**Kick-off: tracked robot chassis with chainmail tracks**

The locomotion group wants to study how ring mesh pulls, steers and wears when it runs as a track. It will build the chassis itself, and will take it apart often between experiments. We need one this year.

The mesh is the subject of the work, so it is fixed. It comes as endless belts of welded stainless rings, 12.4 mm outside and of 1.4 mm wire, in alternate rows of three and two. A belt is 37 mm wide and 12.6 mm long per pair of rows when taut. Any number of pairs can be ordered. The rings must not be opened.

What the chassis has to do:

- Carry 3 kg of instruments in an open bay that takes a box 140 mm wide, 150 mm long and 100 mm high from above. The group makes each instrument's base, and needs something rigid to fix it to.
- Fit a shelf space of 650 × 420 × 210 mm, and weigh no more than 9 kg without instruments, so that one person can lift it.
- With the full payload, cover 5 m of level floor in 30 s, climb a 10° ramp and turn on the spot.
- Pass over objects 18 mm high that lie between the tracks.
- Run on 11.1 V lithium-ion packs, to suit the group's chargers, for at least 10 minutes at full pull.
- Take its commands by radio.
- Have a stop button that a palm can strike from above. It cuts both drives and bears a blow of 250 N.
- Let a belt be changed without taking off a wheel.

It works in dry rooms on hard floors. It will not be dropped or driven off steps.

Processes and suppliers are open.

---

Positions run from the drive end (y) and up from the floor (z).

**What the floor and the mesh ask**

1. **Loads.** I size for 9 kg plus 3 kg, or 118 N. The outer road wheels stand 354 mm apart, and the tracks 332 mm. The belts press on the floor only under their wheels. With the weight on the outer four and a friction of 0.5, turning on the spot takes 0.5 × 118 × 0.354 / 2 = 10.4 N m, or 10.4 / 0.332 = 31 N per track. The ramp takes 118 × sin 10° / 2 = 10 N per track. Each run of track is set to 60 N. With 62 N of rated pull, taken at a radius of 29 mm and before gear losses, the rear wheel's design load is 2 × 60 + 62 = 182 N.

2. **Every wheel is overhung.** A frame on both sides of the wheels would trap a belt that cannot be opened. So all wheels stand outside narrow side boxes, and belts go on from the side.

3. **The loop.** 89 pairs of rows make 1,121 mm, round a drum 135.5 mm up and three road wheels at y = 122, 255 and 476. The raised drum carries no ground load.

**Gripping a belt made of rings**

4. **A drum covered in mail.** On smooth wood, with friction of 0.3 and a wrap of 114°, the belt slips at about 35 N. That barely covers the turn. I staple a band of the same mesh round a 45 mm beech drum. Its 15 pairs of rows mesh with the track like a sprocket, about five at a time. A turn moves 15 × 12.6 = 189 mm. At the current limit each of the 30 staples holds 3.3 N m / 22.5 mm / 30 = 5 N. A 3 mm spring pin drives the drum.

**Two long motors in a narrow frame**

5. **Motors side by side.** I choose 42 mm planetary gearmotors, 1.8 N m rated and 68 rpm at 12 V. Each is 119 mm long behind its face. Two in line need 238 mm, and the inner plates stand 192 mm apart. So they lie side by side, pointing opposite ways, and each tail passes through the other's motor plate. The track needs 31 N × 30 mm = 0.9 N m, and the drum gets 1.7 N m after the gears.

6. **A separate drive shaft.** A drum on the gearbox shaft would load it with more than 100 N from track tension, and its catalogue allows 80 N. A 1:1 pair of steel gears, module 2 with 14 teeth, brings both outputs to one axis. The teeth bear 1.8 N m / 13.16 mm = 137 N. A journal in each pinion runs in a bearing in the inner plate, which leaves the gearbox 137 × 16.4 / 44.4 = 51 N. Pinion bearing and shaft housing sit in the same plate, which sets the gear centres.

7. **Shaft.** 8 mm C45 runs in two 608 bearings 24 mm apart. The highest bending is at the inner one, at the current limit: 266 N × 26.5 mm / 50.3 mm³ = 140 MPa.

**Side boxes that are stiff and light**

8. **Sandwich plates.** 4 mm plywood between 0.5 mm aluminium skins is about nine times as stiff as the plywood alone. Solid 5 mm aluminium would be stiffer still, but adds about 2 kg over the four long plates and uses up the mass limit. Beech blocks hold the plates 19 mm apart. Close fits sit in the wood with 0.1 mm play; the skins clear them by 0.5 mm. Two 4 mm pins per side line up the three plates.

9. **Axles.** Bending on the 6 mm rear axle at its slider is about 182 × 46 / 21.2 = 395 MPa, so it is hardened 42CrMo4. It thickens to 8 mm between box and wheel. The nuts of the first two axles clamp through steel bushes, which spare the plywood. At the rear the plates themselves are squeezed between the washers and an aluminium slider, so that nut must be tightened gently and checked now and then.

10. **Belt tension.** An M4 screw, turned from the tail, draws the rear axle up to 11 mm back, or lets it slide 6 mm forward. Back takes up more than 21 mm of belt. Forward frees about 12 mm, so the belt lifts off its drum.

**The open bay and what hangs under it**

11. **Cross members.** Square aluminium tubes on angle brackets join the sides. The bulkhead leans 8°, because an upright one would meet the middle axle's washer. The payload fixes to a 12 mm keel bar: 30 N × 174 mm / 4 / 149 mm³ = 9 MPa.

12. **Electrics.** Battery and driver board ride on a folded tray under the middle bay, which drops out on four screws. Its front wall keeps obstacles off them, and a roof keeps drips from the left pinion off the board. Two 60 mm fans in the side boxes air the bay. The board holds each motor to 5.5 A and takes commands by Bluetooth. The stop button breaks the coil circuit of the motor relay. It stands 12 mm over the frame, on a 2.5 mm shelf: 250 × 24 / 66.7 = 90 MPa at the bend.

**Making one**

- Skins, covers, discs, tray and shelf: laser-cut 5052 aluminium; tray and shelf are then folded.
- Plate cores and bearing blocks: routed. Corner reliefs let the square bars seat.
- Blocks, tubes and angles: sawn from stock and drilled in jigs.
- Shafts, axles, bushes, sleeves, locating pins, drums and wheel cores: turned. Shafts and axles are ground for their bearings.
- Gears: turned and hobbed.
- Tensioner sliders and anchors: sawn from bar and drilled; the anchors' ends are turned.
- Tyres: cut from rubber hose.
- Driver board: four layers, soldered.
- Bought: gearmotors, mesh, bearings, fans, battery, switches, plugs and fasteners.

**Assembly**

1. Glue skins to cores. Fit bearing blocks, bearings and covers.
2. Glue pinion bearing and pins into each inner plate, and bolt on its brackets.
3. Close each side box over its blocks, bushes, tensioner and fan.
4. Fit shaft, drum and gear, then slide the motor plate onto its pins and bolt through.
5. Fit axles and wheels. Each wheel is held by one clip.
6. Bring the sides together, each motor's tail into the opposite plate. Add bulkhead and bars.
7. With the rear axles forward, lay on the belts, tension them and lock the axles.
8. Fit shelf and switches, then the loaded tray from below. Plug in the leads, and run it first on blocks.

**Check against the brief**

- Payload 3 kg: the keel bar bears it, but a rigid fixing is not yet met. The bar has no holes for instruments, so a base must clamp round it, with no more than 3 mm below the bar.
- Box 140 × 150 × 100 mm: met. The bay is 162 mm wide between brackets, 196 mm long and 139 mm high. It has no floor, and one bar lets a box rock, so the instrument's base must reach a second member. That is not yet the rigid fixing asked for: a second keel bar must go in, and both need holes for instruments. It adds under 0.1 kg. The right fan's leads cross the top and must be lifted aside. They must go down inside the right side box instead.
- Size: met, 575 × 380 × 187 mm over bolts and button.
- Mass 9 kg: met by estimate, about 7 kg; to be weighed.
- 5 m in 30 s: met by calculation. 63 rpm at 11.1 V gives 0.2 m/s, or 25 s. It is still to be timed on a nearly flat pack.
- Ramp and turn: the drives have the pull, 56 N rated per track. Grip of steel rings on the floor is to be tested.
- 18 mm objects: met, 21 mm under the keel bar's bolt heads, and about 20 mm once tyres and mesh settle under the weight.
- 11.1 V and 10 minutes: met by calculation at the rated pull, since the pack lasts 2.5 Ah / 11.5 A = 13 minutes even at the current limit. Pulls at that limit must stay short, for the gearbox's sake.
- Radio commands: provided; to be tested.
- Stop button: it cuts both drives, and the shelf bears the blow. The bought button and the bulkhead are to be tested at 250 N.
- Belt change with wheels on: provided for by the tensioner; to be tested.
- Dry rooms, hard floors: met. Nothing is sprung, and the wheel discs clear the floor by only 2.2 mm, and by less under the weight, so soft ground is out.

At the current limit the gearbox shaft briefly sees 98 N against its 80 N. I accept that for short pulls. The gears are open, and there are no encoders, so the chassis cannot measure its own track speed. Open teeth with up to 266 N on them can crush a finger, so each gear bay must be closed above and below by screwed covers that let the motor leads through.

The model that follows has none of the changes called for above, and its release waits for them.

design.py (build123d, millimetres) builds the pieces and their assembly, and ends with product, the parts list, where each made piece names the folder of its shop programs. Part 1 of 2:

FILE: design.py
"""Skid-steered robot chassis: sandwich side boxes, two gearmotors, chainmail tracks.

x runs to the right, y away from the drive end, z up. Sizes along x are those of the right side.
"""

import math
from collections import defaultdict

from build123d import *


# Sandwich plates: plywood between two aluminium skins
CORE, SKIN = 4, 0.5
PLATE = CORE + 2 * SKIN
BLOCK_W, BLOCK_D = 19, 14  # section of the spacer blocks
MOTOR_X = 53  # inner faces of motor plate, inner plate and outer plate
INNER_X = MOTOR_X + PLATE + 2 * BLOCK_W
OUTER_X = INNER_X + PLATE + BLOCK_W
SIDE_X = OUTER_X + PLATE
LENGTH, TOP, DECK, KEEL = 550, 175, 165, 36  # the plates step down from TOP to DECK over the gear bay
STEP_Y = 168
CHIN_Y, CHIN_Z = 17, 125  # from here the lower edge falls at 45 degrees
TAIL_Y, TAIL_ANGLE = 506, 60  # and here it rises again
MOTOR_PLATE_L, MOTOR_PLATE_Z = 182, 85
CUTTER_R = 1.6  # inside corners and notch reliefs of the plates
M4_HOLE, M3_HOLE = 4.5, 3.4
EYE, EYE_D = (510, 152), 28  # carrying hole through each side box
WIRE_HOLE, SWITCH_WIRE_HOLE, WIRE_HOLE_D = (238, 72), (300, 100), 12  # the second in the left side only
SEAT_PLAY, SKIN_PLAY = 0.1, 0.5  # wood holds no press fit: pins, spigots and bearings sit in the cores and clear the skins

# Spacer blocks: middle y, top z, length, bolts below the top
BLOCKS = {
    "End block": (BLOCK_D / 2, DECK, DECK - CHIN_Z, (9, 30)),
    "Bay block": (STEP_Y - BLOCK_D / 2, DECK, DECK - MOTOR_PLATE_Z, (30, 65)),
    "Middle block": (373, TOP, 105, (22, 87)),
    "Tail block": (LENGTH - BLOCK_D / 2, TOP, 50, (14, 29)),
}
GEAR_BAY_BLOCKS = ("End block", "Bay block")
LOCATING_PIN_D, LOCATING_PIN_DOWN = 4, 20  # through each stack of these blocks and all three plates
LOCATING_PIN_L = SIDE_X - MOTOR_X
STUD = (146, 156)  # spare fixing stud in the outer plate

# Cross bars, brackets and bulkhead
BAR, TOP_BAR, BAR_WALL, BAR_L = 12, 10, 1, 260
ANGLE, ANGLE_WALL, ANGLE_HOLE = 15, 2, 9  # holes are measured from the heel
BAR_BOLT_X = INNER_X - ANGLE_HOLE
BAR_SPACER_D, BAR_SPACER_HOLE = 6, 6.1  # a spacer in the tube keeps each bolt from crushing it
KEEL_BAR_Y = 386
PAYLOAD_KG = 3  # in the open bay
TAIL_BARS = (8, 80)  # along the rising edge
# Brackets: length, holes for the bars, holes for the plate
CORNER_BRACKET = (30, (6,), (21,))
KEEL_BRACKET = (44, (22,), (7, 37))
TAIL_BRACKET = (84, (6, 78), (30, 54))  # its plate bolts leave a socket room to reach the tension screw
TRAY_BRACKET, CLINCH_HOLE = (84, (6, 78), (24, 60)), 5.4  # with two M4 press nuts for the tray
BULKHEAD_Y, BULKHEAD_H, BULKHEAD_LEAN = 263, 140, 8  # it leans to clear the middle axle
BULKHEAD_W = 2 * INNER_X - 1
NOTCH_PLAY = 0.4

# Planetary gearmotor, 42 mm: 25 mm pilot, four M4 on a 35 mm circle, 8 mm shaft with a flat
GEARBOX_D, GEARBOX_FRONT, GEARBOX_RING, GEARBOX_BACK = 42, 9, 30, 7
GEARBOX_L = GEARBOX_FRONT + GEARBOX_RING + GEARBOX_BACK
PILOT_D, PILOT_FLATS, PILOT_H, MOTOR_PCD, MOTOR_TAP_DEPTH = 25, 23, 2, 35, 6
CAN_D, CAN_L, TAB_R, TAB_L = 42.4, 66, 11, 6
FLUX_D, FLUX_L, FLUX_START = 45, 38, 4
MOTOR_SHAFT_L, FLAT, FLAT_L = 22, 7, 12
TAIL_HOLE_D = 44.5
TIE, TIE_W, TIE_T = (135, MOTOR_PLATE_Z + 6), 2.5, 1  # a cable tie through each motor plate relieves the terminals
RATED_NM, PEAK_NM, OUTPUT_RPM = 1.8, 3.5, 68  # 84:1 at 60 %; the peak is at the current limit of 5.5 A

# Spur gears and drive shafts. Two seats in the inner plate hold their centres to 0.15 mm; the backlash is 0.24 mm.
MODULE, TEETH, SHIFT, PRESSURE_ANGLE, THINNING = 2, 14, 0.4, 20, 0.05
GEAR_CENTRES, GEAR_W, HUB_D, HUB_L, GEAR_BORE = 29.5, 12, 18, 13, 8.02
GEAR_TIP_D = MODULE * (TEETH + 2 + 2 * SHIFT)
GEAR_X = 62  # the hubs' ends
DRIVE_Y, DRIVE_Z, SHAFT_D = 80, 135.5, 8
MOTOR_Y = {1: DRIVE_Y - GEAR_CENTRES, -1: DRIVE_Y + GEAR_CENTRES}
BEARING_608 = (8, 22, 7, 12.5)  # bore, outside, width, inner ring
BEARING_626 = (6, 19, 6, 10.2)
BEARING_F688, F688_FLANGE = (8, 16, 5, 10.4), (18, 1.1)  # carries the pinion's far end in the inner plate
JOURNAL_X, JOURNAL_L = 76, 24  # a dowel ISO 2338 of class h8, which slides into its bearing; set in the pinion with retaining compound
HOUSING, HOUSING_T, HOUSING_BOLT_R, COVER_T, SHAFT_HOLE_D = 38, 10, 20, 1, 16
SPIGOT_D, SPIGOT_L = 24, 4  # centres each bearing block in its plate
INNER_HOUSING_TURN = 45  # the inner bearing block stands on its corner
SLEEVE_D, END_PLAY = 11, 0.1  # the play is set with the gear
SEAT_LEAD_IN, GEAR_EDGE, SHAFT_EDGE, AXLE_EDGE, BUSH_EDGE = 0.5, 0.4, 0.5, 0.6, 0.3  # chamfers
DOWEL_EDGE = 0.1  # of the diameter

# Tracks: endless belts of welded four-in-one mail, rows of three and of two rings that lean opposite ways. At a pitch of ROW it is taut.
RING_R, WIRE, RING_LEAN, COLUMN, ROW, TRACK_ROWS = 5.5, 1.4, 26, 12.45, 12.6, 89
TRACK_TENSION = 60  # N in each run
MAIL = 2 * RING_R * math.sin(math.radians(RING_LEAN)) + WIRE  # thickness of the weave
TRACK_X = 166

# Drive wheels: a wooden drum with a band of the same mail stapled on. The band is a sprocket: a turn takes as many rows of track as it has itself,
# and the track's rings lie 2.3 mm deep between its rings, at DRIVE_R.
DRUM_D, DRUM_W, DRUM_CHAMFER, LAGGING_ROWS, DRIVE_R = 45, 48, 1.5, 15, 29
DRUM_X = TRACK_X - DRUM_W / 2
SHAFT_L = DRUM_X + DRUM_W - GEAR_X
CROSS_PIN_D, CROSS_PIN_L, CROSS_PIN_WALL = 3, 36, 0.6  # spring pin ISO 8752
STAPLE_WIRE, STAPLE_SPAN, STAPLE_LEG = 1.2, 3, 12  # one on each edge ring, across its wire where that lies on the wood
STAPLE_ASIDE = 15  # degrees from the ring's lowest point, to clear the next row

# Road wheels
WHEEL_Y = (122, 255, 476)
TYRE_D, TYRE_T, TYRE_W, DISC_D, DISC_T = 90, 3, 39, 98, 2
WHEEL_W, WHEEL_BORE, WHEEL_PLAY = TYRE_W + 2 * DISC_T, 15, 0.6
AXLE_Z = TYRE_D / 2 + MAIL
AXLE_D, AXLE_X, AXLE_L, AXLE_THREAD, AXLE_HOLE = 6, 86, 104, 12, 6.3
COLLAR_FLATS, COLLAR_T, SHOULDER_D = 10, 3, 8
CLIP_GROOVE_D, CLIP_GROOVE_W, CLIP_D, CLIP_T = 5, 0.8, 11, 0.7  # DIN 6799, size 5
AXLE_SPACER_D, AXLE_SPACER_NECK, AXLE_SPACER_BORE = 12, 9, 6.1  # a bush through both plates, which takes the nut's load

# Track tensioner, inside each side box: a screw draws a slider with the last axle toward an anchor between the plates
TENSION_TRAVEL = (-6, 11)  # forward, the track slips off its drum; backward takes up 21 mm of track
SLIDER_FRONT, SLIDER_BACK, SLIDER_LOW, SLIDER_HIGH = 30, 7, 7, 13  # from the axle; its length keeps the axle square
SLIDER_BORE, SLIDER_THREAD, TENSION_SCREW_UP, TENSION_SCREW_L = 6.02, 12, 7, 35
ANCHOR_S, ANCHOR_PIN_D, ANCHOR_PIN_L = 10, 6, 4
ANCHOR = (WHEEL_Y[-1] + TENSION_TRAVEL[1] + SLIDER_BACK + ANCHOR_S / 2, AXLE_Z + TENSION_SCREW_UP)

# 60 mm fans in the side boxes, holes at 50 mm, which air the middle bay
FAN, FAN_S, FAN_T, FAN_PITCH, FAN_DUCT, FAN_HUB, FAN_BASE, FAN_BLADES = (216, 131), 60, 15, 50, 57, 29, 2.4, 7
VENT_D = 42

# Electrics, on a tray that is screwed on under the middle bay
TRAY_T, TRAY_R, TRAY_H = 2.5, 2.5, 45
TRAY_FRONT, TRAY_EARS, TRAY_FRONT_X, TRAY_X = 106, 144, 84, INNER_X - 1
TRAY_BACK, TRAY_Z = TRAY_EARS + TRAY_BRACKET[0], KEEL - TRAY_T
ROOF_W, ROOF_Y = 40, 132  # under the left pinion
BATTERY_AT, BATTERY, PAD_T = (49, 160), (56, 70, 22), 2
STRAP_Y, STRAP_W, STRAP_T, STRAP_SLOT = (140, 180), 12, 1, 3
BOARD_AT, BOARD, BOARD_T, BOARD_R, BOARD_HOLES, BOARD_HOLE, BOARD_LIFT = (-31, 159), (96, 90), 1.6, 3, (88, 82), 3.2, 5
BOARD_Z = KEEL + BOARD_LIFT
# Stop button and main switch, on a shelf behind the bulkhead. It bears a blow of 250 N, and the button stands 12 mm over the frame
SHELF_T, SHELF_R, SHELF_X, SHELF_L, SHELF_LEG, SHELF_DOWN = 2.5, 2.5, (-77, -13), 40, 40, 16
SHELF_BOLT_X, SHELF_BOLT_DOWN = (-70, -20), 15
STOP, STOP_HOLE, STOP_TRAVEL = (-30, 24), 16.2, 4  # from the shelf's heel
MAIN_SWITCH, SWITCH_CUT, SWITCH_TILT = (-62, 24), (19.2, 13), 10
# Keyed plugs, mated: length, width, height, pitch
PLUGS = {"Battery plug": (15.6, 8.2, 22, 7.2), "Motor plug": (10.2, 5.2, 16, 5), "Small plug": (7.4, 5.8, 10, 2.5)}
MOTOR_LEAD_D = 2.6
PIN_HOLES = {"Battery plug": 4.5, "Motor plug": 2.7, "Small plug": 1}
SOCKETS = {
    "battery": ("Battery plug", 28, 37), "left motor": ("Motor plug", -2, 14), "right motor": ("Motor plug", -31, 14),
    "left fan": ("Small plug", -34, 38), "right fan": ("Small plug", -22, 38),
    "main switch": ("Small plug", -10, 38), "stop button": ("Small plug", 2, 38),
}

# Standard fasteners: across flats, head height, nut height. All M3 and M4 threads take thread locker
HEXAGONS = {3: (5.5, 2, 2.4), 4: (7, 2.8, 3.2), 6: (10, 4, 5.2)}
PAN_HEADS = {3: (5.6, 2.4), 4: (8, 3.1)}
WASHERS = {4: (4.3, 9, 0.8), 6: (6.4, 18, 1.6)}  # ISO 7089 M4, and the large ISO 7093 M6

UP = (Align.CENTER, Align.CENTER, Align.MIN)
DOWN = (Align.CENTER, Align.CENTER, Align.MAX)
CUT = Mode.SUBTRACT


def polar(r, degrees, centre=(0, 0)):
    return centre[0] + r * math.cos(math.radians(degrees)), centre[1] + r * math.sin(math.radians(degrees))


# Seats of the bars: a point (y, z) on the face that bar and bracket share, and the way in which the bracket runs.
# The bracket lies to the left of that way, the bar to the right.
def along(seat, distance, left=0):
    point, way = seat
    return polar(left, way + 90, polar(distance, way, point))


BULKHEAD_SEAT = ((BULKHEAD_Y, TOP), BULKHEAD_LEAN - 90)
END_SEAT = ((BLOCK_D, CHIN_Z - BAR / 2), -90)
KEEL_SEAT = ((KEEL_BAR_Y, KEEL), 0)
TAIL_SEAT = ((TAIL_Y, KEEL), TAIL_ANGLE)
TRAY_SEAT = ((TRAY_EARS, KEEL), 0)
SHELF = (0, *along(BULKHEAD_SEAT, SHELF_DOWN, PLATE))  # its heel
BULKHEAD_BARS = (TOP_BAR / 2, BULKHEAD_H - BAR / 2)
# Brackets: piece, sizes, seat, first bar along it, what lies between, and whether it runs with the seat's way
BRACKETS = [
    ("Corner bracket", CORNER_BRACKET, END_SEAT, 0, 0, -1),
    ("Corner bracket", CORNER_BRACKET, BULKHEAD_SEAT, BULKHEAD_BARS[0], PLATE, 1),
    ("Corner bracket", CORNER_BRACKET, BULKHEAD_SEAT, BULKHEAD_BARS[1], PLATE, -1),
    ("Keel bracket", KEEL_BRACKET, KEEL_SEAT, 0, 0, 1),
    ("Tail bracket", TAIL_BRACKET, TAIL_SEAT, TAIL_BARS[0], 0, 1),
    ("Tray bracket", TRAY_BRACKET, TRAY_SEAT, TRAY_BRACKET[1][0], 0, 1),
]
# Bars: piece, section, seat, place along it, what lies between bar and bracket, bolt length
BARS = [
    ("Top bar", TOP_BAR, BULKHEAD_SEAT, BULKHEAD_BARS[0], PLATE, 30),
    ("Cross bar", BAR, BULKHEAD_SEAT, BULKHEAD_BARS[1], PLATE, 25),
    ("Cross bar", BAR, END_SEAT, 0, 0, 30),
    ("Cross bar", BAR, KEEL_SEAT, 0, 0, 20),
    *[("Cross bar", BAR, TAIL_SEAT, at, 0, 20) for at in TAIL_BARS],
]


def block_bolts(*names):
    return [(BLOCKS[n][0], BLOCKS[n][1] - down) for n in names for down in BLOCKS[n][3]]


LOCATING_PINS = [(BLOCKS[name][0], BLOCKS[name][1] - LOCATING_PIN_DOWN) for name in GEAR_BAY_BLOCKS]


def housing_bolts(turn):
    return [polar(HOUSING_BOLT_R, turn + a, (DRIVE_Y, DRIVE_Z)) for a in (45, 225)]


def bracket_bolts(bracket):
    _, (_, bar_holes, plate_holes), seat, at, between, runs = bracket
    return [along(seat, at + runs * (hole - bar_holes[0]), between + ANGLE_HOLE) for hole in plate_holes]


def grid(centre, dx, dy):
    return [(centre[0] + i * dx / 2, centre[1] + j * dy / 2) for i in (-1, 1) for j in (-1, 1)]


def notch(distance, size):
    """The two inner corners of a bar's notch, that at the bulkhead first."""
    return [along(BULKHEAD_SEAT, distance, NOTCH_PLAY), along(BULKHEAD_SEAT, distance, -size - NOTCH_PLAY)]


def long_profile(play, holes):
    """Side view of a long plate, with the holes that inner and outer plate share and these others (y, z, d). Its seats have this play."""
    lean = math.tan(math.radians(BULKHEAD_LEAN))
    upper, lower = notch(TOP_BAR + NOTCH_PLAY, TOP_BAR), notch(BULKHEAD_H - BAR - NOTCH_PLAY, BAR)
    mouth = lambda corner, z: (corner[0] + (corner[1] - z) * lean, z)
    tail_z = KEEL + (LENGTH - TAIL_Y) * math.tan(math.radians(TAIL_ANGLE))
    with BuildSketch() as profile:
        Polygon((0, DECK), (0, CHIN_Z), (CHIN_Y, CHIN_Z), (CHIN_Y + CHIN_Z - KEEL, KEEL),
                mouth(lower[1], KEEL), lower[1], lower[0], mouth(lower[0], KEEL), (TAIL_Y, KEEL), (LENGTH, tail_z), (LENGTH, TOP),
                mouth(upper[0], TOP), upper[0], upper[1], mouth(upper[1], TOP), (STEP_Y, TOP), (STEP_Y, DECK), align=None)
        fillet([v for v in profile.vertices() if math.dist((v.X, v.Y), (STEP_Y, DECK)) < 0.1], CUTTER_R)
        with Locations(*upper, *lower):
            Circle(CUTTER_R, mode=CUT)
        with Locations((WHEEL_Y[-1] + sum(TENSION_TRAVEL) / 2, AXLE_Z)):
            SlotCenterToCenter(TENSION_TRAVEL[1] - TENSION_TRAVEL[0], AXLE_HOLE, mode=CUT)
        shared = [(*at, M4_HOLE) for at in block_bolts(*BLOCKS) + grid(FAN, FAN_PITCH, FAN_PITCH)]
        shared += [(*FAN, VENT_D), (*EYE, EYE_D), (DRIVE_Y, DRIVE_Z, SPIGOT_D + play), (*ANCHOR, ANCHOR_PIN_D + play)]
        shared += [(y, AXLE_Z, AXLE_SPACER_NECK + play) for y in WHEEL_Y[:-1]] + [(*at, LOCATING_PIN_D + play) for at in LOCATING_PINS]
        for y, z, d in shared + holes:
            with Locations((y, z)):
                Circle(d / 2, mode=CUT)
    return profile.sketch


def outer_profile(play):
    return long_profile(play, [(*at, M4_HOLE) for at in housing_bolts(0) + [STUD]])


GROMMETS = {1: [WIRE_HOLE], -1: [WIRE_HOLE, SWITCH_WIRE_HOLE]}


def inner_profile(side, play):
    bolts = housing_bolts(INNER_HOUSING_TURN) + [at for b in BRACKETS for at in bracket_bolts(b)]
    pinion_seat = (MOTOR_Y[side], DRIVE_Z, BEARING_F688[1] + play)
    return long_profile(play, [(*at, M4_HOLE) for at in bolts] + [(*at, WIRE_HOLE_D) for at in GROMMETS[side]] + [pinion_seat])


def motor_profile(side, play):
    """Each motor plate carries one gearmotor by its face, and lets the tail of the other through."""
    with BuildSketch() as profile:
        Polygon((0, DECK), (0, CHIN_Z), (CHIN_Y, CHIN_Z), (CHIN_Y + CHIN_Z - MOTOR_PLATE_Z, MOTOR_PLATE_Z),
                (MOTOR_PLATE_L, MOTOR_PLATE_Z), (MOTOR_PLATE_L, DECK), align=None)
        with Locations((MOTOR_Y[side], DRIVE_Z)):
            Circle((PILOT_D + play) / 2, mode=CUT)
            with PolarLocations(MOTOR_PCD / 2, 4, 45):
                Circle(M4_HOLE / 2, mode=CUT)
        with Locations((MOTOR_Y[-side], DRIVE_Z)):
            Circle(TAIL_HOLE_D / 2, mode=CUT)
        with Locations(*block_bolts(*GEAR_BAY_BLOCKS)):
            Circle(M4_HOLE / 2, mode=CUT)
        with Locations(*LOCATING_PINS):
            Circle((LOCATING_PIN_D + play) / 2, mode=CUT)
        with Locations(TIE):
            Circle(M3_HOLE / 2, mode=CUT)
    return profile.sketch


def bulkhead_profile():
    with BuildSketch() as profile:
        Rectangle(BULKHEAD_W, BULKHEAD_H, align=(Align.CENTER, Align.MIN))
        with Locations(*[(x, down) for x in (-BAR_BOLT_X, BAR_BOLT_X) for down in BULKHEAD_BARS],
                       *[(x, SHELF_DOWN + SHELF_BOLT_DOWN) for x in SHELF_BOLT_X]):
            Circle(M4_HOLE / 2, mode=CUT)
    return profile.sketch


def layer(profile, thickness):
    with BuildPart() as sheet:
        extrude(profile, amount=thickness, dir=(0, 0, 1))
    return sheet.part


def make_outer_core():
    return layer(outer_profile(SEAT_PLAY), CORE)


def make_outer_skin():
    return layer(outer_profile(SKIN_PLAY), SKIN)


def make_inner_core():
    return layer(inner_profile(1, SEAT_PLAY), CORE)


def make_inner_skin():
    return layer(inner_profile(1, SKIN_PLAY), SKIN)


def make_left_inner_core():
    return layer(inner_profile(-1, SEAT_PLAY), CORE)


def make_left_inner_skin():
    return layer(inner_profile(-1, SKIN_PLAY), SKIN)


def make_right_motor_core():
    return layer(motor_profile(1, SEAT_PLAY), CORE)


def make_right_motor_skin():
    return layer(motor_profile(1, SKIN_PLAY), SKIN)


def make_left_motor_core():
    return layer(motor_profile(-1, SEAT_PLAY), CORE)


def make_left_motor_skin():
    return layer(motor_profile(-1, SKIN_PLAY), SKIN)


def make_bulkhead_core():
    return layer(bulkhead_profile(), CORE)


def make_bulkhead_skin():
    return layer(bulkhead_profile(), SKIN)


def spacer_block(name):
    """Hangs from its top end; the grain runs along z and the bolts along x."""
    _, _, length, bolts = BLOCKS[name]
    with BuildPart() as block:
        Box(BLOCK_W, BLOCK_D, length, align=DOWN)
        with Locations(*[Location((0, 0, -down), (0, 90, 0)) for down in bolts]):
            Hole(M4_HOLE / 2)
        if name in GEAR_BAY_BLOCKS:
            with Locations(Location((0, 0, -LOCATING_PIN_DOWN), (0, 90, 0))):
                Hole((LOCATING_PIN_D + SEAT_PLAY) / 2)
    return block.part


def make_end_block():
    return spacer_block("End block")


def make_bay_block():
    return spacer_block("Bay block")


def make_middle_block():
    return spacer_block("Middle block")


def make_tail_block():
    return spacer_block("Tail block")


def dowel(d, length):
    with BuildPart() as pin:
        Cylinder(d / 2, length, align=UP)
        chamfer(round_edges(pin, d), DOWEL_EDGE * d)
    return pin.part


def make_locating_pin():
    return dowel(LOCATING_PIN_D, LOCATING_PIN_L)


def square_bar(size, length):
    with BuildPart() as bar:
        with BuildSketch(Plane.YZ):
            Rectangle(size, size)
            Rectangle(size - 2 * BAR_WALL, size - 2 * BAR_WALL, mode=CUT)
        extrude(amount=length / 2, both=True)
        with GridLocations(2 * BAR_BOLT_X, 0, 2, 1):
            Hole(M4_HOLE / 2)
            Cylinder(BAR_SPACER_HOLE / 2, size, align=DOWN, mode=CUT)
    return bar.part


def make_cross_bar():
    return square_bar(BAR, BAR_L)


def make_top_bar():
    return square_bar(TOP_BAR, 2 * SIDE_X)


def angle_bracket(length, holes_in_x_leg, holes_in_y_leg, d_in_x_leg=M4_HOLE):
    """Equal angle with its heel on the z axis."""
    with BuildPart() as bracket:
        with BuildSketch():
            Rectangle(ANGLE, ANGLE_WALL, align=Align.MIN)
            Rectangle(ANGLE_WALL, ANGLE, align=Align.MIN)
        extrude(amount=length)
        with Locations(*[Location((ANGLE_HOLE, 0, z), (90, 0, 0)) for z in holes_in_x_leg]):
            Hole(d_in_x_leg / 2)
        with Locations(*[Location((0, ANGLE_HOLE, z), (0, 90, 0)) for z in holes_in_y_leg]):
            Hole(M4_HOLE / 2)
    return bracket.part


def make_corner_bracket():
    return angle_bracket(*CORNER_BRACKET)


def make_mirrored_corner_bracket():
    with BuildPart() as bracket:
        add(mirror(make_corner_bracket(), about=Plane((0, 0, 0), z_dir=(1, -1, 0)), mode=Mode.PRIVATE))
    return bracket.part


def make_keel_bracket():
    return angle_bracket(*KEEL_BRACKET)


def make_tail_bracket():
    return angle_bracket(*TAIL_BRACKET)


def make_tray_bracket():
    return angle_bracket(*TRAY_BRACKET, CLINCH_HOLE)


def housing_plate(thickness):
    with BuildPart() as plate:
        Box(HOUSING, HOUSING, thickness, align=UP)
        Hole(SHAFT_HOLE_D / 2)
        with PolarLocations(HOUSING_BOLT_R, 2, 45):
            Hole(M4_HOLE / 2)
    return plate.part


def make_bearing_block():
    outside, width = BEARING_608[1] + SEAT_PLAY, BEARING_608[2]
    with BuildPart() as block:
        add(housing_plate(HOUSING_T))
        Cylinder(SPIGOT_D / 2, SPIGOT_L, align=DOWN)
        Hole(SHAFT_HOLE_D / 2)
        chamfer(round_edges(block, SPIGOT_D).sort_by(Axis.Z)[0], SEAT_LEAD_IN)
        with Locations((0, 0, HOUSING_T)):
            Cylinder(outside / 2, width, align=DOWN, mode=CUT)  # seat of a 608 bearing
        chamfer(round_edges(block, outside).sort_by(Axis.Z)[-1], SEAT_LEAD_IN)
    return block.part


def make_bearing_cover():
    return housing_plate(COVER_T)


def round_edges(builder, diameter):
    return builder.edges().filter_by(GeomType.CIRCLE).filter_by(lambda e: abs(2 * e.radius - diameter) < 0.005)


def gear_profile():
    """Involute teeth, the first on +x. The shift keeps so few teeth from being undercut."""
    pressure, pitch_r, tip_r = math.radians(PRESSURE_ANGLE), MODULE * TEETH / 2, GEAR_TIP_D / 2
    base_r, root_r = pitch_r * math.cos(pressure), tip_r - 2.25 * MODULE
    involute = lambda r: math.tan(math.acos(base_r / r)) - math.acos(base_r / r)
    thickness = MODULE * (math.pi / 2 + 2 * SHIFT * math.tan(pressure)) - THINNING
    half = lambda r: math.degrees(thickness / (2 * pitch_r) + involute(pitch_r) - involute(r))
    radii = [base_r + (tip_r - base_r) * (k / 6) ** 1.5 for k in range(7)]
    pitch, foot = 360 / TEETH, half(base_r) + 1.5
    with BuildSketch() as profile:
        with BuildLine():
            for a in (k * pitch for k in range(TEETH)):
                for way in (-1, 1):
                    Line(polar(root_r, a + way * foot), polar(base_r, a + way * half(base_r)))
                    Spline(*[polar(r, a + way * half(r)) for r in radii])
                RadiusArc(polar(tip_r, a - half(tip_r)), polar(tip_r, a + half(tip_r)), -tip_r)
                RadiusArc(polar(root_r, a + foot), polar(root_r, a + pitch - foot), -root_r)
        make_face()
    return profile.sketch


def make_spur_gear():
    with BuildPart() as gear:
        Cylinder(HUB_D / 2, HUB_L, align=UP)
        extrude(Plane.XY.offset(HUB_L) * gear_profile(), amount=GEAR_W, dir=(0, 0, 1))
        Hole(GEAR_BORE / 2)
        chamfer(round_edges(gear, GEAR_BORE) + round_edges(gear, HUB_D).sort_by(Axis.Z)[:1], GEAR_EDGE)
        with Locations(Location((0, 0, HUB_L / 2), (0, 90, 0))):
            Cylinder(2, HUB_D, align=UP, mode=CUT)  # M4, for the screw on the shaft's flat
    return gear.part


def make_drive_shaft():
    with BuildPart() as shaft:
        Cylinder(SHAFT_D / 2, SHAFT_L, align=UP)
        chamfer(round_edges(shaft, SHAFT_D), SHAFT_EDGE)
        with Locations((FLAT - SHAFT_D / 2, 0, 0)):
            Box(SHAFT_D, SHAFT_D, FLAT_L, align=(Align.MIN, Align.CENTER, Align.MIN), mode=CUT)
        with Locations(Location((0, 0, TRACK_X - GEAR_X), (0, 90, 0))):
            Hole(CROSS_PIN_D / 2)
    return shaft.part


GEAR_SLEEVE_X = GEAR_X + HUB_L + GEAR_W
BEARING_X = [face + HOUSING_T - BEARING_608[2] for face in (INNER_X + PLATE, SIDE_X)]
GEAR_SLEEVE_L = BEARING_X[0] - GEAR_SLEEVE_X - END_PLAY
WHEEL_SLEEVE_L = DRUM_X - SIDE_X - HOUSING_T
SLEEVE_BORE = SHAFT_D + 0.1


def tube(outside, bore, length, edge=0):
    with BuildPart() as ring:
        Cylinder(outside / 2, length, align=UP)
        Hole(bore / 2)
        if edge:
            chamfer(round_edges(ring, outside), edge)
    return ring.part


def make_gear_sleeve():
    return tube(SLEEVE_D, SLEEVE_BORE, GEAR_SLEEVE_L)


def make_wheel_sleeve():
    return tube(SLEEVE_D, SLEEVE_BORE, WHEEL_SLEEVE_L)


def make_drive_wheel():
    with BuildPart() as drum:
        Cylinder(DRUM_D / 2, DRUM_W, align=UP)
        chamfer(round_edges(drum, DRUM_D), DRUM_CHAMFER)
        Hole(SHAFT_D / 2)
        with Locations(Location((0, 0, DRUM_W / 2), (0, 90, 0))):
            Hole(CROSS_PIN_D / 2)
    return drum.part


def make_wheel_core():
    outside, width = BEARING_626[1] + SEAT_PLAY, BEARING_626[2]
    with BuildPart() as core:
        Cylinder(TYRE_D / 2 - TYRE_T, TYRE_W, align=UP)
        Hole(WHEEL_BORE / 2)
        with Locations((0, 0, 0), (0, 0, TYRE_W)):
            Cylinder(outside / 2, 2 * (width - DISC_T), mode=CUT)  # seats of two 626 bearings
        chamfer(round_edges(core, outside).filter_by(lambda e: abs(e.arc_center.Z - TYRE_W / 2) > TYRE_W / 2 - 0.1), SEAT_LEAD_IN)
    return core.part


def make_tyre():
    return tube(TYRE_D, TYRE_D - 2 * TYRE_T, TYRE_W)


def make_wheel_disc():
    return tube(DISC_D, BEARING_626[1] + 0.4, DISC_T)  # glued on over the bearing; its rim guides the edge rings, and clears the floor under load


SHOULDER_Z, CLIP_GROOVE_Z = (TRACK_X + way * (WHEEL_W + WHEEL_PLAY) / 2 - AXLE_X for way in (-1, 1))
COLLAR_Z = SIDE_X + WASHERS[AXLE_D][2] - AXLE_X
AXLE_SPACER_L = SIDE_X - INNER_X


def make_axle():
    """Thicker and ungrooved where it bends; its nut draws the collar, two large washers and the side box together."""
    with BuildPart() as axle:
        Cylinder(AXLE_D / 2, AXLE_L, align=UP)  # M6 from z = 0
        chamfer(round_edges(axle, AXLE_D), AXLE_EDGE)
        with BuildSketch(Plane.XY.offset(COLLAR_Z)):
            RegularPolygon(COLLAR_FLATS / 2, 6, major_radius=False)
        extrude(amount=COLLAR_T)
        with Locations((0, 0, COLLAR_Z)):
            Cylinder(SHOULDER_D / 2, SHOULDER_Z - COLLAR_Z, align=UP)
        with BuildSketch(Plane.XY.offset(CLIP_GROOVE_Z)):
            Circle(AXLE_D)
            Circle(CLIP_GROOVE_D / 2, mode=CUT)
        extrude(amount=CLIP_GROOVE_W, mode=CUT)
    return axle.part


def make_axle_spacer():
    with BuildPart() as bush:
        Cylinder(AXLE_SPACER_NECK / 2, AXLE_SPACER_L, align=UP)
        with Locations((0, 0, PLATE)):
            Cylinder(AXLE_SPACER_D / 2, BLOCK_W, align=UP)
        Hole(AXLE_SPACER_BORE / 2)
        necks = round_edges(bush, AXLE_SPACER_NECK).sort_by(Axis.Z)
        chamfer(round_edges(bush, AXLE_SPACER_BORE) + [necks[0], necks[-1]], BUSH_EDGE)
    return bush.part


def make_axle_slider():
    """The axle lies on the x axis, and the screw comes from +y."""
    with BuildPart() as slider:
        with Locations((0, -SLIDER_FRONT, -SLIDER_LOW)):
            Box(BLOCK_W, SLIDER_FRONT + SLIDER_BACK, SLIDER_LOW + SLIDER_HIGH, align=(Align.CENTER, Align.MIN, Align.MIN))
        with Locations(Location((0, 0, 0), (0, 90, 0))):
            Hole(SLIDER_BORE / 2)
        chamfer(round_edges(slider, SLIDER_BORE), SEAT_LEAD_IN)
        with Locations(Location((0, -SLIDER_FRONT, TENSION_SCREW_UP), (90, 0, 0))):
            CounterBoreHole(2, M4_HOLE / 2, SLIDER_FRONT + SLIDER_BACK - SLIDER_THREAD)  # M4 at the far end
    return slider.part


def make_tension_anchor():
    """Its pins, along z, sit in the two plates."""
    with BuildPart() as anchor:
        Cylinder(ANCHOR_PIN_D / 2, BLOCK_W + 2 * ANCHOR_PIN_L)
        chamfer(round_edges(anchor, ANCHOR_PIN_D), SHAFT_EDGE)
        Box(ANCHOR_S, ANCHOR_S, BLOCK_W)
        with Locations(Location((0, 0, 0), (0, 90, 0))):
            Hole(M4_HOLE / 2)
    return anchor.part


STRAP_SLOTS = [(BATTERY_AT[0] + way * (BATTERY[0] + STRAP_SLOT) / 2, y) for y in STRAP_Y for way in (-1, 1)]
BOARD_SCREWS = grid(BOARD_AT, *BOARD_HOLES)
TRAY_SCREWS = [(side * BAR_BOLT_X, TRAY_EARS + y) for side in (-1, 1) for y in TRAY_BRACKET[1]]


def make_tray():
    """A floor whose front wall keeps obstacles off battery and board; a roof catches what drips from the left pinion. The underside is z = 0."""
    t, outside, front = TRAY_T, TRAY_R + TRAY_T, (Align.CENTER, Align.MIN, Align.MIN)
    with BuildPart() as tray:
        with BuildSketch(Plane.YZ) as section:
            Polygon((TRAY_EARS, 0), (TRAY_EARS, t), (TRAY_FRONT + t, t), (TRAY_FRONT + t, TRAY_H - t), (ROOF_Y, TRAY_H - t), (ROOF_Y, TRAY_H),
                    (TRAY_FRONT, TRAY_H), (TRAY_FRONT, 0), align=None)
            bends = lambda y: [v for v in section.vertices() if abs(v.X - y) < 0.01]
            fillet(bends(TRAY_FRONT + t), TRAY_R)
            fillet(bends(TRAY_FRONT), outside)
        extrude(amount=TRAY_FRONT_X, both=True)
        with Locations((ROOF_W, TRAY_FRONT, TRAY_H - outside)):
            Box(2 * TRAY_FRONT_X, ROOF_Y - TRAY_FRONT, outside, align=front, mode=CUT)
        with Locations((0, TRAY_EARS, 0)):
            Box(2 * TRAY_X, TRAY_BACK - TRAY_EARS, t, align=front)
        with BuildSketch():
            with Locations(*TRAY_SCREWS):
                Circle(M4_HOLE / 2)
            with Locations(*BOARD_SCREWS):
                Circle(M3_HOLE / 2)
            with Locations(*STRAP_SLOTS):
                Rectangle(STRAP_SLOT, STRAP_W + 2)
        extrude(amount=t, mode=CUT)
    return tray.part


def make_switch_shelf():
    """Its top is z = 0, and its leg hangs from the x axis at the bulkhead's lean."""
    t, way = SHELF_T, BULKHEAD_LEAN - 90
    toe, crotch = polar(SHELF_LEG, way), (t / math.tan(math.radians(-way / 2)), -t)
    with BuildPart() as shelf:
        with BuildSketch(Plane.YZ.offset(SHELF_X[0])) as section:
            Polygon((0, 0), toe, polar(t, BULKHEAD_LEAN, toe), crotch, (SHELF_L, -t), (SHELF_L, 0), align=None)
            for corner, r in ((crotch, SHELF_R), ((0, 0), SHELF_R + t)):
                fillet([v for v in section.vertices() if math.dist((v.X, v.Y), corner) < 0.01], r)
        extrude(amount=SHELF_X[1] - SHELF_X[0])
        with Locations(*[Location((x, *polar(SHELF_BOLT_DOWN, way)), (90 + BULKHEAD_LEAN, 0, 0)) for x in SHELF_BOLT_X]):
            Hole(M4_HOLE / 2, t)
        with BuildSketch():
            with Locations(STOP):
                Circle(STOP_HOLE / 2)
            with Locations(MAIN_SWITCH):
                Rectangle(*SWITCH_CUT)
        extrude(amount=-t, mode=CUT)
    return shelf.part


def make_driver_board():
    with BuildPart() as board:
        with BuildSketch():
            RectangleRounded(*BOARD, BOARD_R)
            with GridLocations(*BOARD_HOLES, 2, 2):
                Circle(BOARD_HOLE / 2, mode=CUT)
            for piece, x, y in SOCKETS.values():
                with Locations((x, y)), GridLocations(PLUGS[piece][3], 0, 2, 1):
                    Circle(PIN_HOLES[piece] / 2, mode=CUT)
        extrude(amount=BOARD_T)
    return board.part


# Bought: the gearmotor, with its face on z = 0 and its shaft toward +z
def make_gearbox_flange():
    with BuildPart() as flange:
        Cylinder(GEARBOX_D / 2, GEARBOX_FRONT, align=DOWN)
        chamfer(round_edges(flange, GEARBOX_D), 0.4)
        with BuildSketch():
            Circle(PILOT_D / 2)
            Rectangle(PILOT_FLATS, PILOT_D + 1, mode=Mode.INTERSECT)
        extrude(amount=PILOT_H)
        Hole(SHAFT_D / 2 + 0.02)
        with PolarLocations(MOTOR_PCD / 2, 4, 45):
            Cylinder(2, MOTOR_TAP_DEPTH, align=DOWN, mode=CUT)
    return flange.part


def barrel(start, length):
    with BuildPart() as part:
        with Locations((0, 0, -start)):
            Cylinder(GEARBOX_D / 2, length, align=DOWN)
        chamfer(round_edges(part, GEARBOX_D), 0.4)
    return part.part


def make_gearbox_barrel():
    return barrel(GEARBOX_FRONT, GEARBOX_RING)


def make_gearbox_back():
    return barrel(GEARBOX_FRONT + GEARBOX_RING, GEARBOX_BACK)


def make_motor_can():
    with BuildPart() as can:
        with Locations((0, 0, -GEARBOX_L)):
            Cylinder(CAN_D / 2, CAN_L, align=DOWN)
        fillet(round_edges(can, CAN_D).sort_by(Axis.Z)[-1], 3)
        with Locations((0, 0, -GEARBOX_L - CAN_L)):
            Cylinder(6.5, 2, align=DOWN)  # rear bearing
            Cylinder(1.6, 7, align=DOWN)  # the armature's shaft
            with GridLocations(0, 2 * TAB_R, 1, 2):
                Box(4, 0.6, TAB_L, align=DOWN)  # terminals
    return can.part


def make_motor_sleeve():
    with BuildPart() as sleeve:
        with BuildSketch(Plane.XY.offset(-GEARBOX_L - FLUX_START)):
            Circle(FLUX_D / 2)
            Circle(CAN_D / 2, mode=CUT)
            Rectangle(FLUX_D, 0.6, align=(Align.MIN, Align.CENTER), mode=CUT)  # its seam
        extrude(amount=-FLUX_L)
        with Locations(Location((0, 0, -GEARBOX_L - FLUX_START - FLUX_L / 2)) * Rot(0, 0, 180) * Pos(FLUX_D / 2 + 2.4, 0, 0)):
            Sphere(3, mode=CUT)  # the dimple that fixes it
    return sleeve.part


def make_motor_shaft():
    with BuildPart() as shaft:
        with Locations((0, 0, MOTOR_SHAFT_L)):
            Cylinder(SHAFT_D / 2, MOTOR_SHAFT_L + GEARBOX_FRONT - 0.2, align=DOWN)
        chamfer(round_edges(shaft, SHAFT_D), 0.4)
        with Locations((FLAT - SHAFT_D / 2, 0, MOTOR_SHAFT_L)):
            Box(SHAFT_D, SHAFT_D, FLAT_L, align=(Align.MIN, Align.CENTER, Align.MAX), mode=CUT)
    return shaft.part


# Bought: fan, switches, battery, plugs
def make_fan_frame():
    with BuildPart() as frame:
        with BuildSketch():
            RectangleRounded(FAN_S, FAN_S, 4)
            Circle(FAN_DUCT / 2, mode=CUT)
            with GridLocations(FAN_PITCH, FAN_PITCH, 2, 2):
                Circle(2.15, mode=CUT)
        extrude(amount=FAN_T)
        with BuildSketch():
            Circle(FAN_HUB / 2)
            with PolarLocations((FAN_HUB + FAN_DUCT) / 4, 3, 90):
                Rectangle((FAN_DUCT - FAN_HUB) / 2 + 2, 3.8)  # struts
        extrude(amount=FAN_BASE)
    return frame.part


def make_fan_rotor():
    low, high, tip = FAN_BASE + 0.4, FAN_T - 0.5, FAN_DUCT / 2 - 0.8
    with BuildPart() as rotor:
        with Locations((0, 0, (low + high) / 2)):
            with PolarLocations((FAN_HUB / 2 + tip) / 2, FAN_BLADES):
                Box(tip - FAN_HUB / 2 + 4, 14, 1, rotation=(42, 0, 0))  # flat blades
            Cylinder(tip, high - low, mode=Mode.INTERSECT)
            Cylinder(FAN_HUB / 2, high - low)
    return rotor.part


def make_stop_body():
    with BuildPart() as body:
        Cylinder(10, 5, align=UP)
        fillet(body.edges().group_by(Axis.Z)[-1], 1.2)
        Cylinder(8, 9.5, align=DOWN)
        with Locations((0, 0, 5)):
            Cylinder(6.7, STOP_TRAVEL + 1, align=DOWN, mode=CUT)  # the head's stem slides here
    return body.part


def make_stop_head():
    with BuildPart() as head:
        with Locations((0, 0, 27)):
            Cylinder(15, 14, align=DOWN)
        fillet(head.edges().group_by(Axis.Z)[-1], 7)
        with Locations((0, 0, STOP_TRAVEL)):
            Cylinder(6.6, 10, align=UP)
    return head.part


def make_stop_nut():
    with BuildPart() as nut:
        with Locations((0, 0, -SHELF_T)):
            Cylinder(10, 4, align=DOWN)
            Hole(8)
            with PolarLocations(10, 12):
                Hole(1)
    return nut.part


def make_stop_contacts():
    with BuildPart() as contacts:
        with Locations((0, 0, -9.5)):
            Box(18, 18, 18.5, align=DOWN)
        fillet(contacts.edges().filter_by(Axis.Z), 2)
        with Locations((-4.4, -6.6, -28), (-4.4, 6.6, -28)):
            Box(2.8, 0.5, 6, align=DOWN)  # terminals
    return contacts.part


def make_switch_housing():
    length, width = SWITCH_CUT
    with BuildPart() as housing:
        Box(21, 15, 2, align=UP)
        fillet(housing.edges().filter_by(Axis.Z), 1)
        Box(length - 0.3, width - 0.3, 12.5, align=DOWN)
        with BuildSketch(Plane.XZ):  # snap wedges
            Polygon((length / 2 - 0.2, 0.7 - SHELF_T), (length / 2 - 0.2, -9), (length / 2 + 0.55, -1.4 - SHELF_T), align=None)
            mirror(about=Plane.YZ)
        extrude(amount=3, both=True)
        with Locations((0, 0, 2)):
            Box(length - 2.3, width - 1.7, 6.6, align=DOWN, mode=CUT)
        with Locations(Location((0, 0, 1), (90, 0, 0))):
            Cylinder(0.65, width - 0.8, mode=CUT)  # pivots
        with Locations((0, 0, -12.5), (-7, 0, -12.5)):
            Box(0.8, 4.8, 7.5, align=DOWN)  # terminals
    return housing.part


def make_switch_rocker():
    length, width = SWITCH_CUT
    r = length / 2 - 1.3
    with BuildPart() as rocker:
        with BuildSketch(Plane.XZ.shift_origin((0, 0, 1))):
            Circle(r)
            Polygon((0, 1.3), (-r, 2.8), (-r, -2), (r, -2), (r, 2.8), align=None, rotation=SWITCH_TILT, mode=Mode.INTERSECT)
        extrude(amount=width / 2 - 1, both=True)
        with Locations(Location((0, 0, 1), (90, 0, 0))):
            Cylinder(0.6, width - 0.9)
    return rocker.part


def make_battery():
    with BuildPart() as battery:
        Box(*BATTERY, align=UP)
        fillet(battery.edges().filter_by(Axis.Y), 2)
    return battery.part


def make_battery_pad():
    with BuildPart() as pad:
        Box(*BATTERY[:2], PAD_T, align=UP)
    return pad.part


def make_strap():
    """Round the battery and under the tray, whose underside is z = 0."""
    width, height = BATTERY[0], TRAY_T + PAD_T + BATTERY[2]
    with BuildPart() as strap:
        with BuildSketch(Plane.XZ.shift_origin((0, 0, height / 2))):
            RectangleRounded(width + 2 * STRAP_T, height + 2 * STRAP_T, STRAP_T)
            Rectangle(width, height, mode=CUT)
        extrude(amount=STRAP_W / 2, both=True)
    return strap.part


def make_cable_tie():
    """Through a motor plate and round the two leads under its edge; the origin is the middle of its hole."""
    top, bottom = -1.1, MOTOR_PLATE_Z - TIE[1] - MOTOR_LEAD_D
    with BuildPart() as tie:
        with BuildSketch(Plane.XZ.shift_origin((0, 0, (top + bottom) / 2))):
            RectangleRounded(PLATE + 2 * TIE_T, top - bottom + 2 * TIE_T, TIE_T)
            Rectangle(PLATE, top - bottom, mode=CUT)
        extrude(amount=TIE_W / 2, both=True)
        with Locations((PLATE / 2 + TIE_T + 1, 0, (top + bottom) / 2)):
            Box(3.5, 4.5, 4.5)  # the ratchet head
    return tie.part


def make_plug(name):
    length, width, height, _ = PLUGS[name]
    with BuildPart() as plug:
        Box(length, width, height, align=UP)
        chamfer(plug.edges().filter_by(Axis.Z).group_by(Axis.X)[0], width / 4)  # the key, at the minus pole
    return plug.part


def make_grommet():
    with BuildPart() as grommet:
        with Locations((0, 0, -2), (0, 0, PLATE)):
            Cylinder(WIRE_HOLE_D / 2 + 1, 2, align=UP)
        fillet(round_edges(grommet, WIRE_HOLE_D + 2), 0.5)
        Cylinder(WIRE_HOLE_D / 2, PLATE, align=UP)
        Hole(WIRE_HOLE_D / 2 - 2)
    return grommet.part


# Bought: standard parts
def hexagon(flats, height):
    with BuildPart() as part:
        Cylinder(flats / math.sqrt(3), height, align=UP)
        chamfer(part.edges().filter_by(GeomType.CIRCLE), flats / 16)
        with BuildSketch():
            RegularPolygon(flats / 2, 6, major_radius=False)
        extrude(amount=height, mode=Mode.INTERSECT)
    return part.part


def make_bolt(d, length):
    with BuildPart() as bolt:
        Cylinder(d / 2, length, align=DOWN)
        chamfer(bolt.edges().group_by(Axis.Z)[0], 0.12 * d)
        add(hexagon(*HEXAGONS[d][:2]))
    return bolt.part


def make_nut(d):
    with BuildPart() as nut:
        add(hexagon(HEXAGONS[d][0], HEXAGONS[d][2]))
        Hole(d / 2)
    return nut.part


def make_lock_nut():
    """ISO 7040 M6, with its nylon insert."""
    with BuildPart() as nut:
        add(make_nut(6))
        with Locations((0, 0, HEXAGONS[6][2])):
            Cone(4.7, 4, 1.8, align=UP)
        Hole(3)
    return nut.part


def make_clinch_nut():
    with BuildPart() as nut:
        Cylinder(3.95, 2, align=UP)
        Cylinder(CLINCH_HOLE / 2, 0.9, align=DOWN)
        Hole(2)
    return nut.part


def make_washer(d):
    bore, outside, thickness = WASHERS[d]
    return tube(outside, bore, thickness)


def make_pan_screw(d, length):
    head_d, head_h = PAN_HEADS[d]
    with BuildPart() as screw:
        Cylinder(head_d / 2, head_h, align=UP)
        fillet(screw.edges().group_by(Axis.Z)[-1], 0.55 * head_h)
        Cylinder(d / 2, length, align=DOWN)
        chamfer(screw.edges().group_by(Axis.Z)[0], 0.12 * d)
        with Locations((0, 0, head_h)), PolarLocations(0, 2, angular_range=180):
            Box(d, 0.2 * d, 0.55 * head_h, align=DOWN, mode=CUT)
    return screw.part


def make_inner_ring(bearing):
    bore, _, width, inner = bearing
    return tube(inner, bore, width)


def make_outer_ring(bearing):
    _, outside, width, inner = bearing
    with BuildPart() as ring:
        add(tube(outside, inner + 0.1, width))
        with Locations((0, 0, 0), (0, 0, width)):
            Cylinder(outside / 2 - 1.8, 0.6, mode=CUT)  # the shields lie back from the rings
    return ring.part


def make_flanged_ring():
    with BuildPart() as ring:
        add(make_outer_ring(BEARING_F688))
        add(tube(F688_FLANGE[0], BEARING_F688[1] - 1, F688_FLANGE[1]))
    return ring.part


def make_e_clip():
    with BuildPart() as clip:
        add(tube(CLIP_D, CLIP_GROOVE_D, CLIP_T))
        Box(CLIP_D, 0.85 * CLIP_GROOVE_D, CLIP_T, align=(Align.MIN, Align.CENTER, Align.MIN), mode=CUT)
    return clip.part


def make_cross_pin():
    with BuildPart() as pin:
        add(tube(CROSS_PIN_D, CROSS_PIN_D - 2 * CROSS_PIN_WALL, CROSS_PIN_L, 0.3))
        Box(CROSS_PIN_D, 0.3, CROSS_PIN_L, align=(Align.MIN, Align.CENTER, Align.MIN), mode=CUT)
    return pin.part


def make_staple():
    """The crown's bow is centred on the origin, the legs point to -z."""
    r = STAPLE_SPAN / 2
    with BuildPart() as staple:
        with BuildLine(Plane.XZ):
            Line((r, r - STAPLE_LEG), (r, 0))
            CenterArc((0, 0), r, 0, 180)
            Line((-r, 0), (-r, r - STAPLE_LEG))
        with BuildSketch(Plane.XY.offset(r - STAPLE_LEG)), Locations((r, 0)):
            Circle(STAPLE_WIRE / 2)
        sweep()
    return staple.part


# Bought: the mail. On a wheel, a leaning ring reaches inward with one edge and outward with the other.
RING_RISE, RING_RUN = RING_R * math.sin(math.radians(RING_LEAN)), RING_R * math.cos(math.radians(RING_LEAN))
LAGGING_R = RING_RISE + math.sqrt(((DRUM_D + WIRE) / 2) ** 2 - RING_RUN ** 2)  # to the rings' centres
CLOSE_UP = LAGGING_ROWS * ROW / math.tau - DRIVE_R
TRACK_WHEELS = [(DRIVE_Y, DRIVE_Z, DRIVE_R)] + [(y, AXLE_Z, (TYRE_D + MAIL) / 2) for y in (WHEEL_Y[0], WHEEL_Y[-1])]


def track_path():
    """For each wheel that turns the track: y, z, radius, heading on arrival, wrap, and the straight run after it."""
    runs = []
    for (y0, z0, r0), (y1, z1, r1) in zip(TRACK_WHEELS, TRACK_WHEELS[1:] + TRACK_WHEELS[:1]):
        span = math.hypot(y1 - y0, z1 - z0)
        runs.append((math.atan2(z1 - z0, y1 - y0) - math.asin((r1 - r0) / span), math.sqrt(span ** 2 - (r1 - r0) ** 2)))
    return [(*wheel, runs[k - 1][0], (runs[k][0] - runs[k - 1][0]) % math.tau, runs[k][1]) for k, wheel in enumerate(TRACK_WHEELS)]

def woven_length(path):
    """On a wheel the rows close up, as if they ran CLOSE_UP further out."""
    return sum((r + CLOSE_UP) * wrap + run for _, _, r, _, wrap, run in path)


def stations(path, rows):
    """Twice as many even places round a path as it has rows: (y, z, heading in degrees)."""
    pitch = woven_length(path) / (2 * rows)
    found, start = [], 0
    for y, z, r, heading, wrap, run in path:
        arc = (r + CLOSE_UP) * wrap
        while len(found) < 2 * rows and (s := len(found) * pitch - start) <= arc + run:
            a, straight = heading + wrap * min(s / arc, 1), max(s - arc, 0)
            found.append((y + r * math.sin(a) + straight * math.cos(a), z - r * math.cos(a) + straight * math.sin(a), math.degrees(a)))
        start += arc + run
    return found


def mail(path, rows, hand):
    """A closed band, in which each ring of a short row passes through four others. Turned round, it is of the other hand."""
    with BuildPart() as ring:
        with BuildSketch(Plane.XZ), Locations((RING_R, 0)):
            RegularPolygon(WIRE / 2, 16)  # round wire with a welded butt
        revolve()
    return Compound([Location((column * COLUMN, y, z), (heading + hand * RING_LEAN * (1 if k % 2 else -1), 0, 0)) * ring.solid()
                     for k, (y, z, heading) in enumerate(stations(path, rows)) for column in ((-0.5, 0.5) if k % 2 else (-1, 0, 1))])


def make_right_track():
    return mail(track_path(), TRACK_ROWS, 1)


def make_left_track():
    return mail(track_path(), TRACK_ROWS, -1)


def make_drum_band():
    return mail([(0, 0, LAGGING_R, 0, math.tau, 0)], LAGGING_ROWS, 1)


# Where each copy goes. The functions below place the copies in the order of assembly, and return its steps.
SIDES = {1: "right", -1: "left"}
places, bodies, joins, named = defaultdict(list), defaultdict(list), [], {}


def copy(piece, place, body="frame"):
    places[piece].append(place)
    bodies[body].append(name := f"{piece}-{len(places[piece])}")
    return name


def put(copies, way=None, travel=None):
    step = {"put": [copies] if isinstance(copies, str) else copies}
    return step | {"from": [round(v, 4) for v in way], "travel": travel} if way else step


def group(name, steps, way=None, travel=None):
    return [{"group": name, "steps": steps}, put("@" + name, way, travel)]


def across(side, x, at, turn=0, facing=1):
    """A place on that side at (y, z) whose z axis points outward (facing 1) or inward, with its x axis turned from +y toward +z."""
    return Plane((side * x, *at), (0, *polar(1, turn)), (side * facing, 0, 0)).location


def toward(place, way=1):
    return list(Plane(place).z_dir * way)


def bolted(spots, length, grip, washers=False):
    """M4 bolts that go in at these places, and a nut on each beyond the grip."""
    lift, ends = Pos(0, 0, WASHERS[4][2] * washers), [spot * Location((0, 0, -grip), (180, 0, 0)) for spot in spots]
    steps = []
    for piece, seats, travel in ((f"Bolt M4x{length}", spots, length + 2), ("Nut M4", ends, length - grip + 2)):
        if washers:
            steps.append(put([copy("Washer M4", seat) for seat in seats], toward(seats[0]), length - grip + 2))
        steps.append(put([copy(piece, seat * lift) for seat in seats], toward(seats[0]), travel))
    return steps


def sandwich(name, plane):
    layers = [copy(f"{name} {part}", plane.offset(z).location) for part, z in (("skin", 0), ("core", SKIN), ("skin", SKIN + CORE))]
    joins.extend([skin, layers[1], "glue"] for skin in layers[::2])
    return [put(layers[0])] + [put(one, list(plane.z_dir), 10) for one in layers[1:]], layers


def side_plate(name, side, x):
    return sandwich(name, Plane.YZ.offset(side * (x + PLATE / 2) - PLATE / 2))


def bearing_housing(side, face, turn, bolt):
    out, axis = (side, 0, 0), (DRIVE_Y, DRIVE_Z)
    block = copy("Bearing block", across(side, face, axis, turn + 90 * (side < 0)))
    seat = across(side, face + HOUSING_T - BEARING_608[2], axis)
    rings = [copy("Shaft bearing outer ring", seat), copy("Shaft bearing inner ring", seat, f"{SIDES[side]} drive")]
    cover = copy("Bearing cover", across(side, face + HOUSING_T, axis, turn + 90 * (side < 0)))
    joins.append([rings[0], block, "glue"])
    heads = [across(side, face + HOUSING_T + COVER_T, at) for at in housing_bolts(turn)]
    return [put(block, out, 10), put(rings, out, 10), put(cover, out, 10), *bolted(heads, bolt, COVER_T + HOUSING_T + PLATE)]


def bracket_place(side, bracket):
    """The piece and its place. Its x leg or its y leg lies on the seat, as the side and its run ask."""
    piece, (_, bar_holes, _), seat, at, between, runs = bracket
    if piece != "Corner bracket" and side * runs < 0:  # the other brackets are the same from both ends
        at, runs = at + bar_holes[-1] - bar_holes[0], -runs
    heel = (side * INNER_X, *along(seat, at - runs * bar_holes[0], between))
    inward, off_seat, run = (-side, 0, 0), (0, *polar(1, seat[1] + 90)), (0, *polar(runs, seat[1]))
    if side * runs > 0:
        return piece, Plane(heel, inward, run).location
    return "Mirrored corner bracket", Plane(heel, off_seat, run).location


def on_seat(seat, at, x, left, facing):
    """A place beside a seat whose z axis points to the bracket's side (facing 1) or the bar's."""
    return Plane((x, *along(seat, at, left)), (1, 0, 0), (0, *polar(facing, seat[1] + 90))).location


def end_stud(side):
    """The end bar's bolts stand out of the drive end, and go in before the gears."""
    return on_seat(END_SEAT, 0, side * BAR_BOLT_X, ANGLE_WALL, 1)


def inner_wall(side):
    name, out, back = SIDES[side], (side, 0, 0), (-side, 0, 0)
    steps, layers = side_plate("Inner" if side > 0 else "Left inner", side, INNER_X)
    named[side, "inner plate"] = layers[::side]  # from the middle outward
    steps += bearing_housing(side, INNER_X + PLATE, INNER_HOUSING_TURN, 35)
    seat = across(side, INNER_X - F688_FLANGE[1], (MOTOR_Y[side], DRIVE_Z))
    rings = [copy("Pinion bearing outer ring", seat), copy("Pinion bearing inner ring", seat, f"{name} motor")]
    *brackets, tray_bracket = [copy(*bracket_place(side, b)) for b in BRACKETS]
    nuts = [copy("Press nut", on_seat(TRAY_SEAT, at, side * BAR_BOLT_X, ANGLE_WALL, 1)) for at in TRAY_BRACKET[1]]
    steps += [put(rings, back, 10), put(brackets, back, 20), *group(f"{name} tray bracket", [put(tray_bracket), put(nuts, (0, 0, 1), 15)], back, 20)]
    steps += bolted([across(side, INNER_X - ANGLE_WALL, at, facing=-1) for b in BRACKETS for at in bracket_bolts(b)], 16, ANGLE_WALL + PLATE)
    stud = end_stud(side)
    steps.append(put(copy("Bolt M4x30", stud), toward(stud), 32))
    grommets = [copy("Grommet", across(side, INNER_X, at)) for at in GROMMETS[side]]
    pins = [copy("Locating pin", across(side, MOTOR_X, at)) for at in LOCATING_PINS]
    joins.extend([grommet, layers[1], "snap"] for grommet in grommets)
    joins.extend([nut, tray_bracket, "press"] for nut in nuts)
    joins.extend([pin, layers[1], "glue"] for pin in pins)
    joins.extend([rings[0], one, "glue"] for one in named[side, "inner plate"][:2])  # bedded in epoxy
    return steps + [put(grommets, out, 10), put(pins, back, 35)]


def outer_wall(side):
    steps, _ = side_plate("Outer", side, OUTER_X)
    return steps + bearing_housing(side, SIDE_X, 0, 20) + bolted([across(side, SIDE_X, STUD)], 16, PLATE)


def gear(side, y, pitches, body):
    """A gear with its screw so many tooth pitches round from +y: the gear, its place, and the step that fits the screw."""
    place = across(side, GEAR_X, (y, DRIVE_Z), pitches * 360 / TEETH)
    head = place * Location((FLAT - SHAFT_D / 2 + 8, 0, HUB_L / 2), (0, 90, 0))
    return copy("Spur gear", place, body), place, put(copy("Gear screw", head, body), toward(head), 9)


def motor_wall(side):
    name, axis = SIDES[side], (MOTOR_Y[side], DRIVE_Z)
    steps, layers = side_plate(f"{name.title()} motor", side, MOTOR_X)
    named[side, "motor core"] = layers[1]
    face = across(side, MOTOR_X, axis)
    pinion, place, fix = gear(side, MOTOR_Y[side], {1: 5, -1: 6}[side], f"{name} motor")
    case = [copy(piece, face) for piece in ("Gearbox flange", "Gearbox barrel", "Gearbox back", "Motor can")]
    case.append(copy("Motor sleeve", across(side, MOTOR_X, axis, {1: -45, -1: 140}[side])))
    shaft = copy("Motor shaft", place * Pos(0, 0, MOTOR_X - GEAR_X), f"{name} motor")
    named[side, "motor"], named[side, "pinion"] = [case[3], shaft], pinion
    screws = [copy("Motor screw", across(side, MOTOR_X + PLATE, polar(MOTOR_PCD / 2, a, axis))) for a in range(45, 360, 90)]
    journal = copy("Pinion journal", across(side, JOURNAL_X, axis), f"{name} motor")
    joins.append([journal, pinion, "glue"])
    return steps + [put(case + [shaft], (-side, 0, 0), 25), put(screws, (side, 0, 0), 12), put(pinion, (side, 0, 0), 16), fix, put(journal, (side, 0, 0), 14)]


def drive_wheel(side, place):
    """Shaft, drum and the drum's band of mail; place is that of the shaft's inner end."""
    body = f"{SIDES[side]} drive"
    shaft, drum = copy("Drive shaft", place, body), copy("Drive wheel", place * Pos(0, 0, DRUM_X - GEAR_X), body)
    cross = place * Location((-CROSS_PIN_L / 2, 0, TRACK_X - GEAR_X), (0, 90, 0))
    pin = copy("Cross pin", cross, body)
    joins.extend([[pin, shaft, "press"], [pin, drum, "press"]])
    in_mesh = Location((side * TRACK_X, DRIVE_Y, DRIVE_Z), (math.degrees(track_path()[0][3]), 0, 90 - 90 * side))
    named[side, "band"] = copy("Drum band", in_mesh, body)
    steps = [put(named[side, "band"], (side, 0, 0), DRUM_W)]
    inward, aside = polar(1, STAPLE_ASIDE)
    on_wire = Vector(0, -RING_RUN * inward, RING_RISE * inward - LAGGING_R)  # the place on an edge ring of the first row
    for row in range(LAGGING_ROWS):
        way = in_mesh * Rot(360 * row / LAGGING_ROWS + math.degrees(math.atan2(on_wire.Y, -on_wire.Z)), 0, 0)
        spots = [way * Location((edge * (COLUMN + RING_R * aside), 0, (STAPLE_SPAN - WIRE - STAPLE_WIRE) / 2 - on_wire.length), (180, 0, 90)) for edge in (-1, 1)]
        steps.append(put([copy("Staple", spot, body) for spot in spots], toward(spots[0]), 18))
    sleeve = copy("Wheel sleeve", place * Pos(0, 0, DRUM_X - WHEEL_SLEEVE_L - GEAR_X), body)
    return [put(shaft), put(drum, (side, 0, 0), DRUM_W + 5), put(pin, toward(cross), 45), *steps, put(sleeve, (-side, 0, 0), 85)]
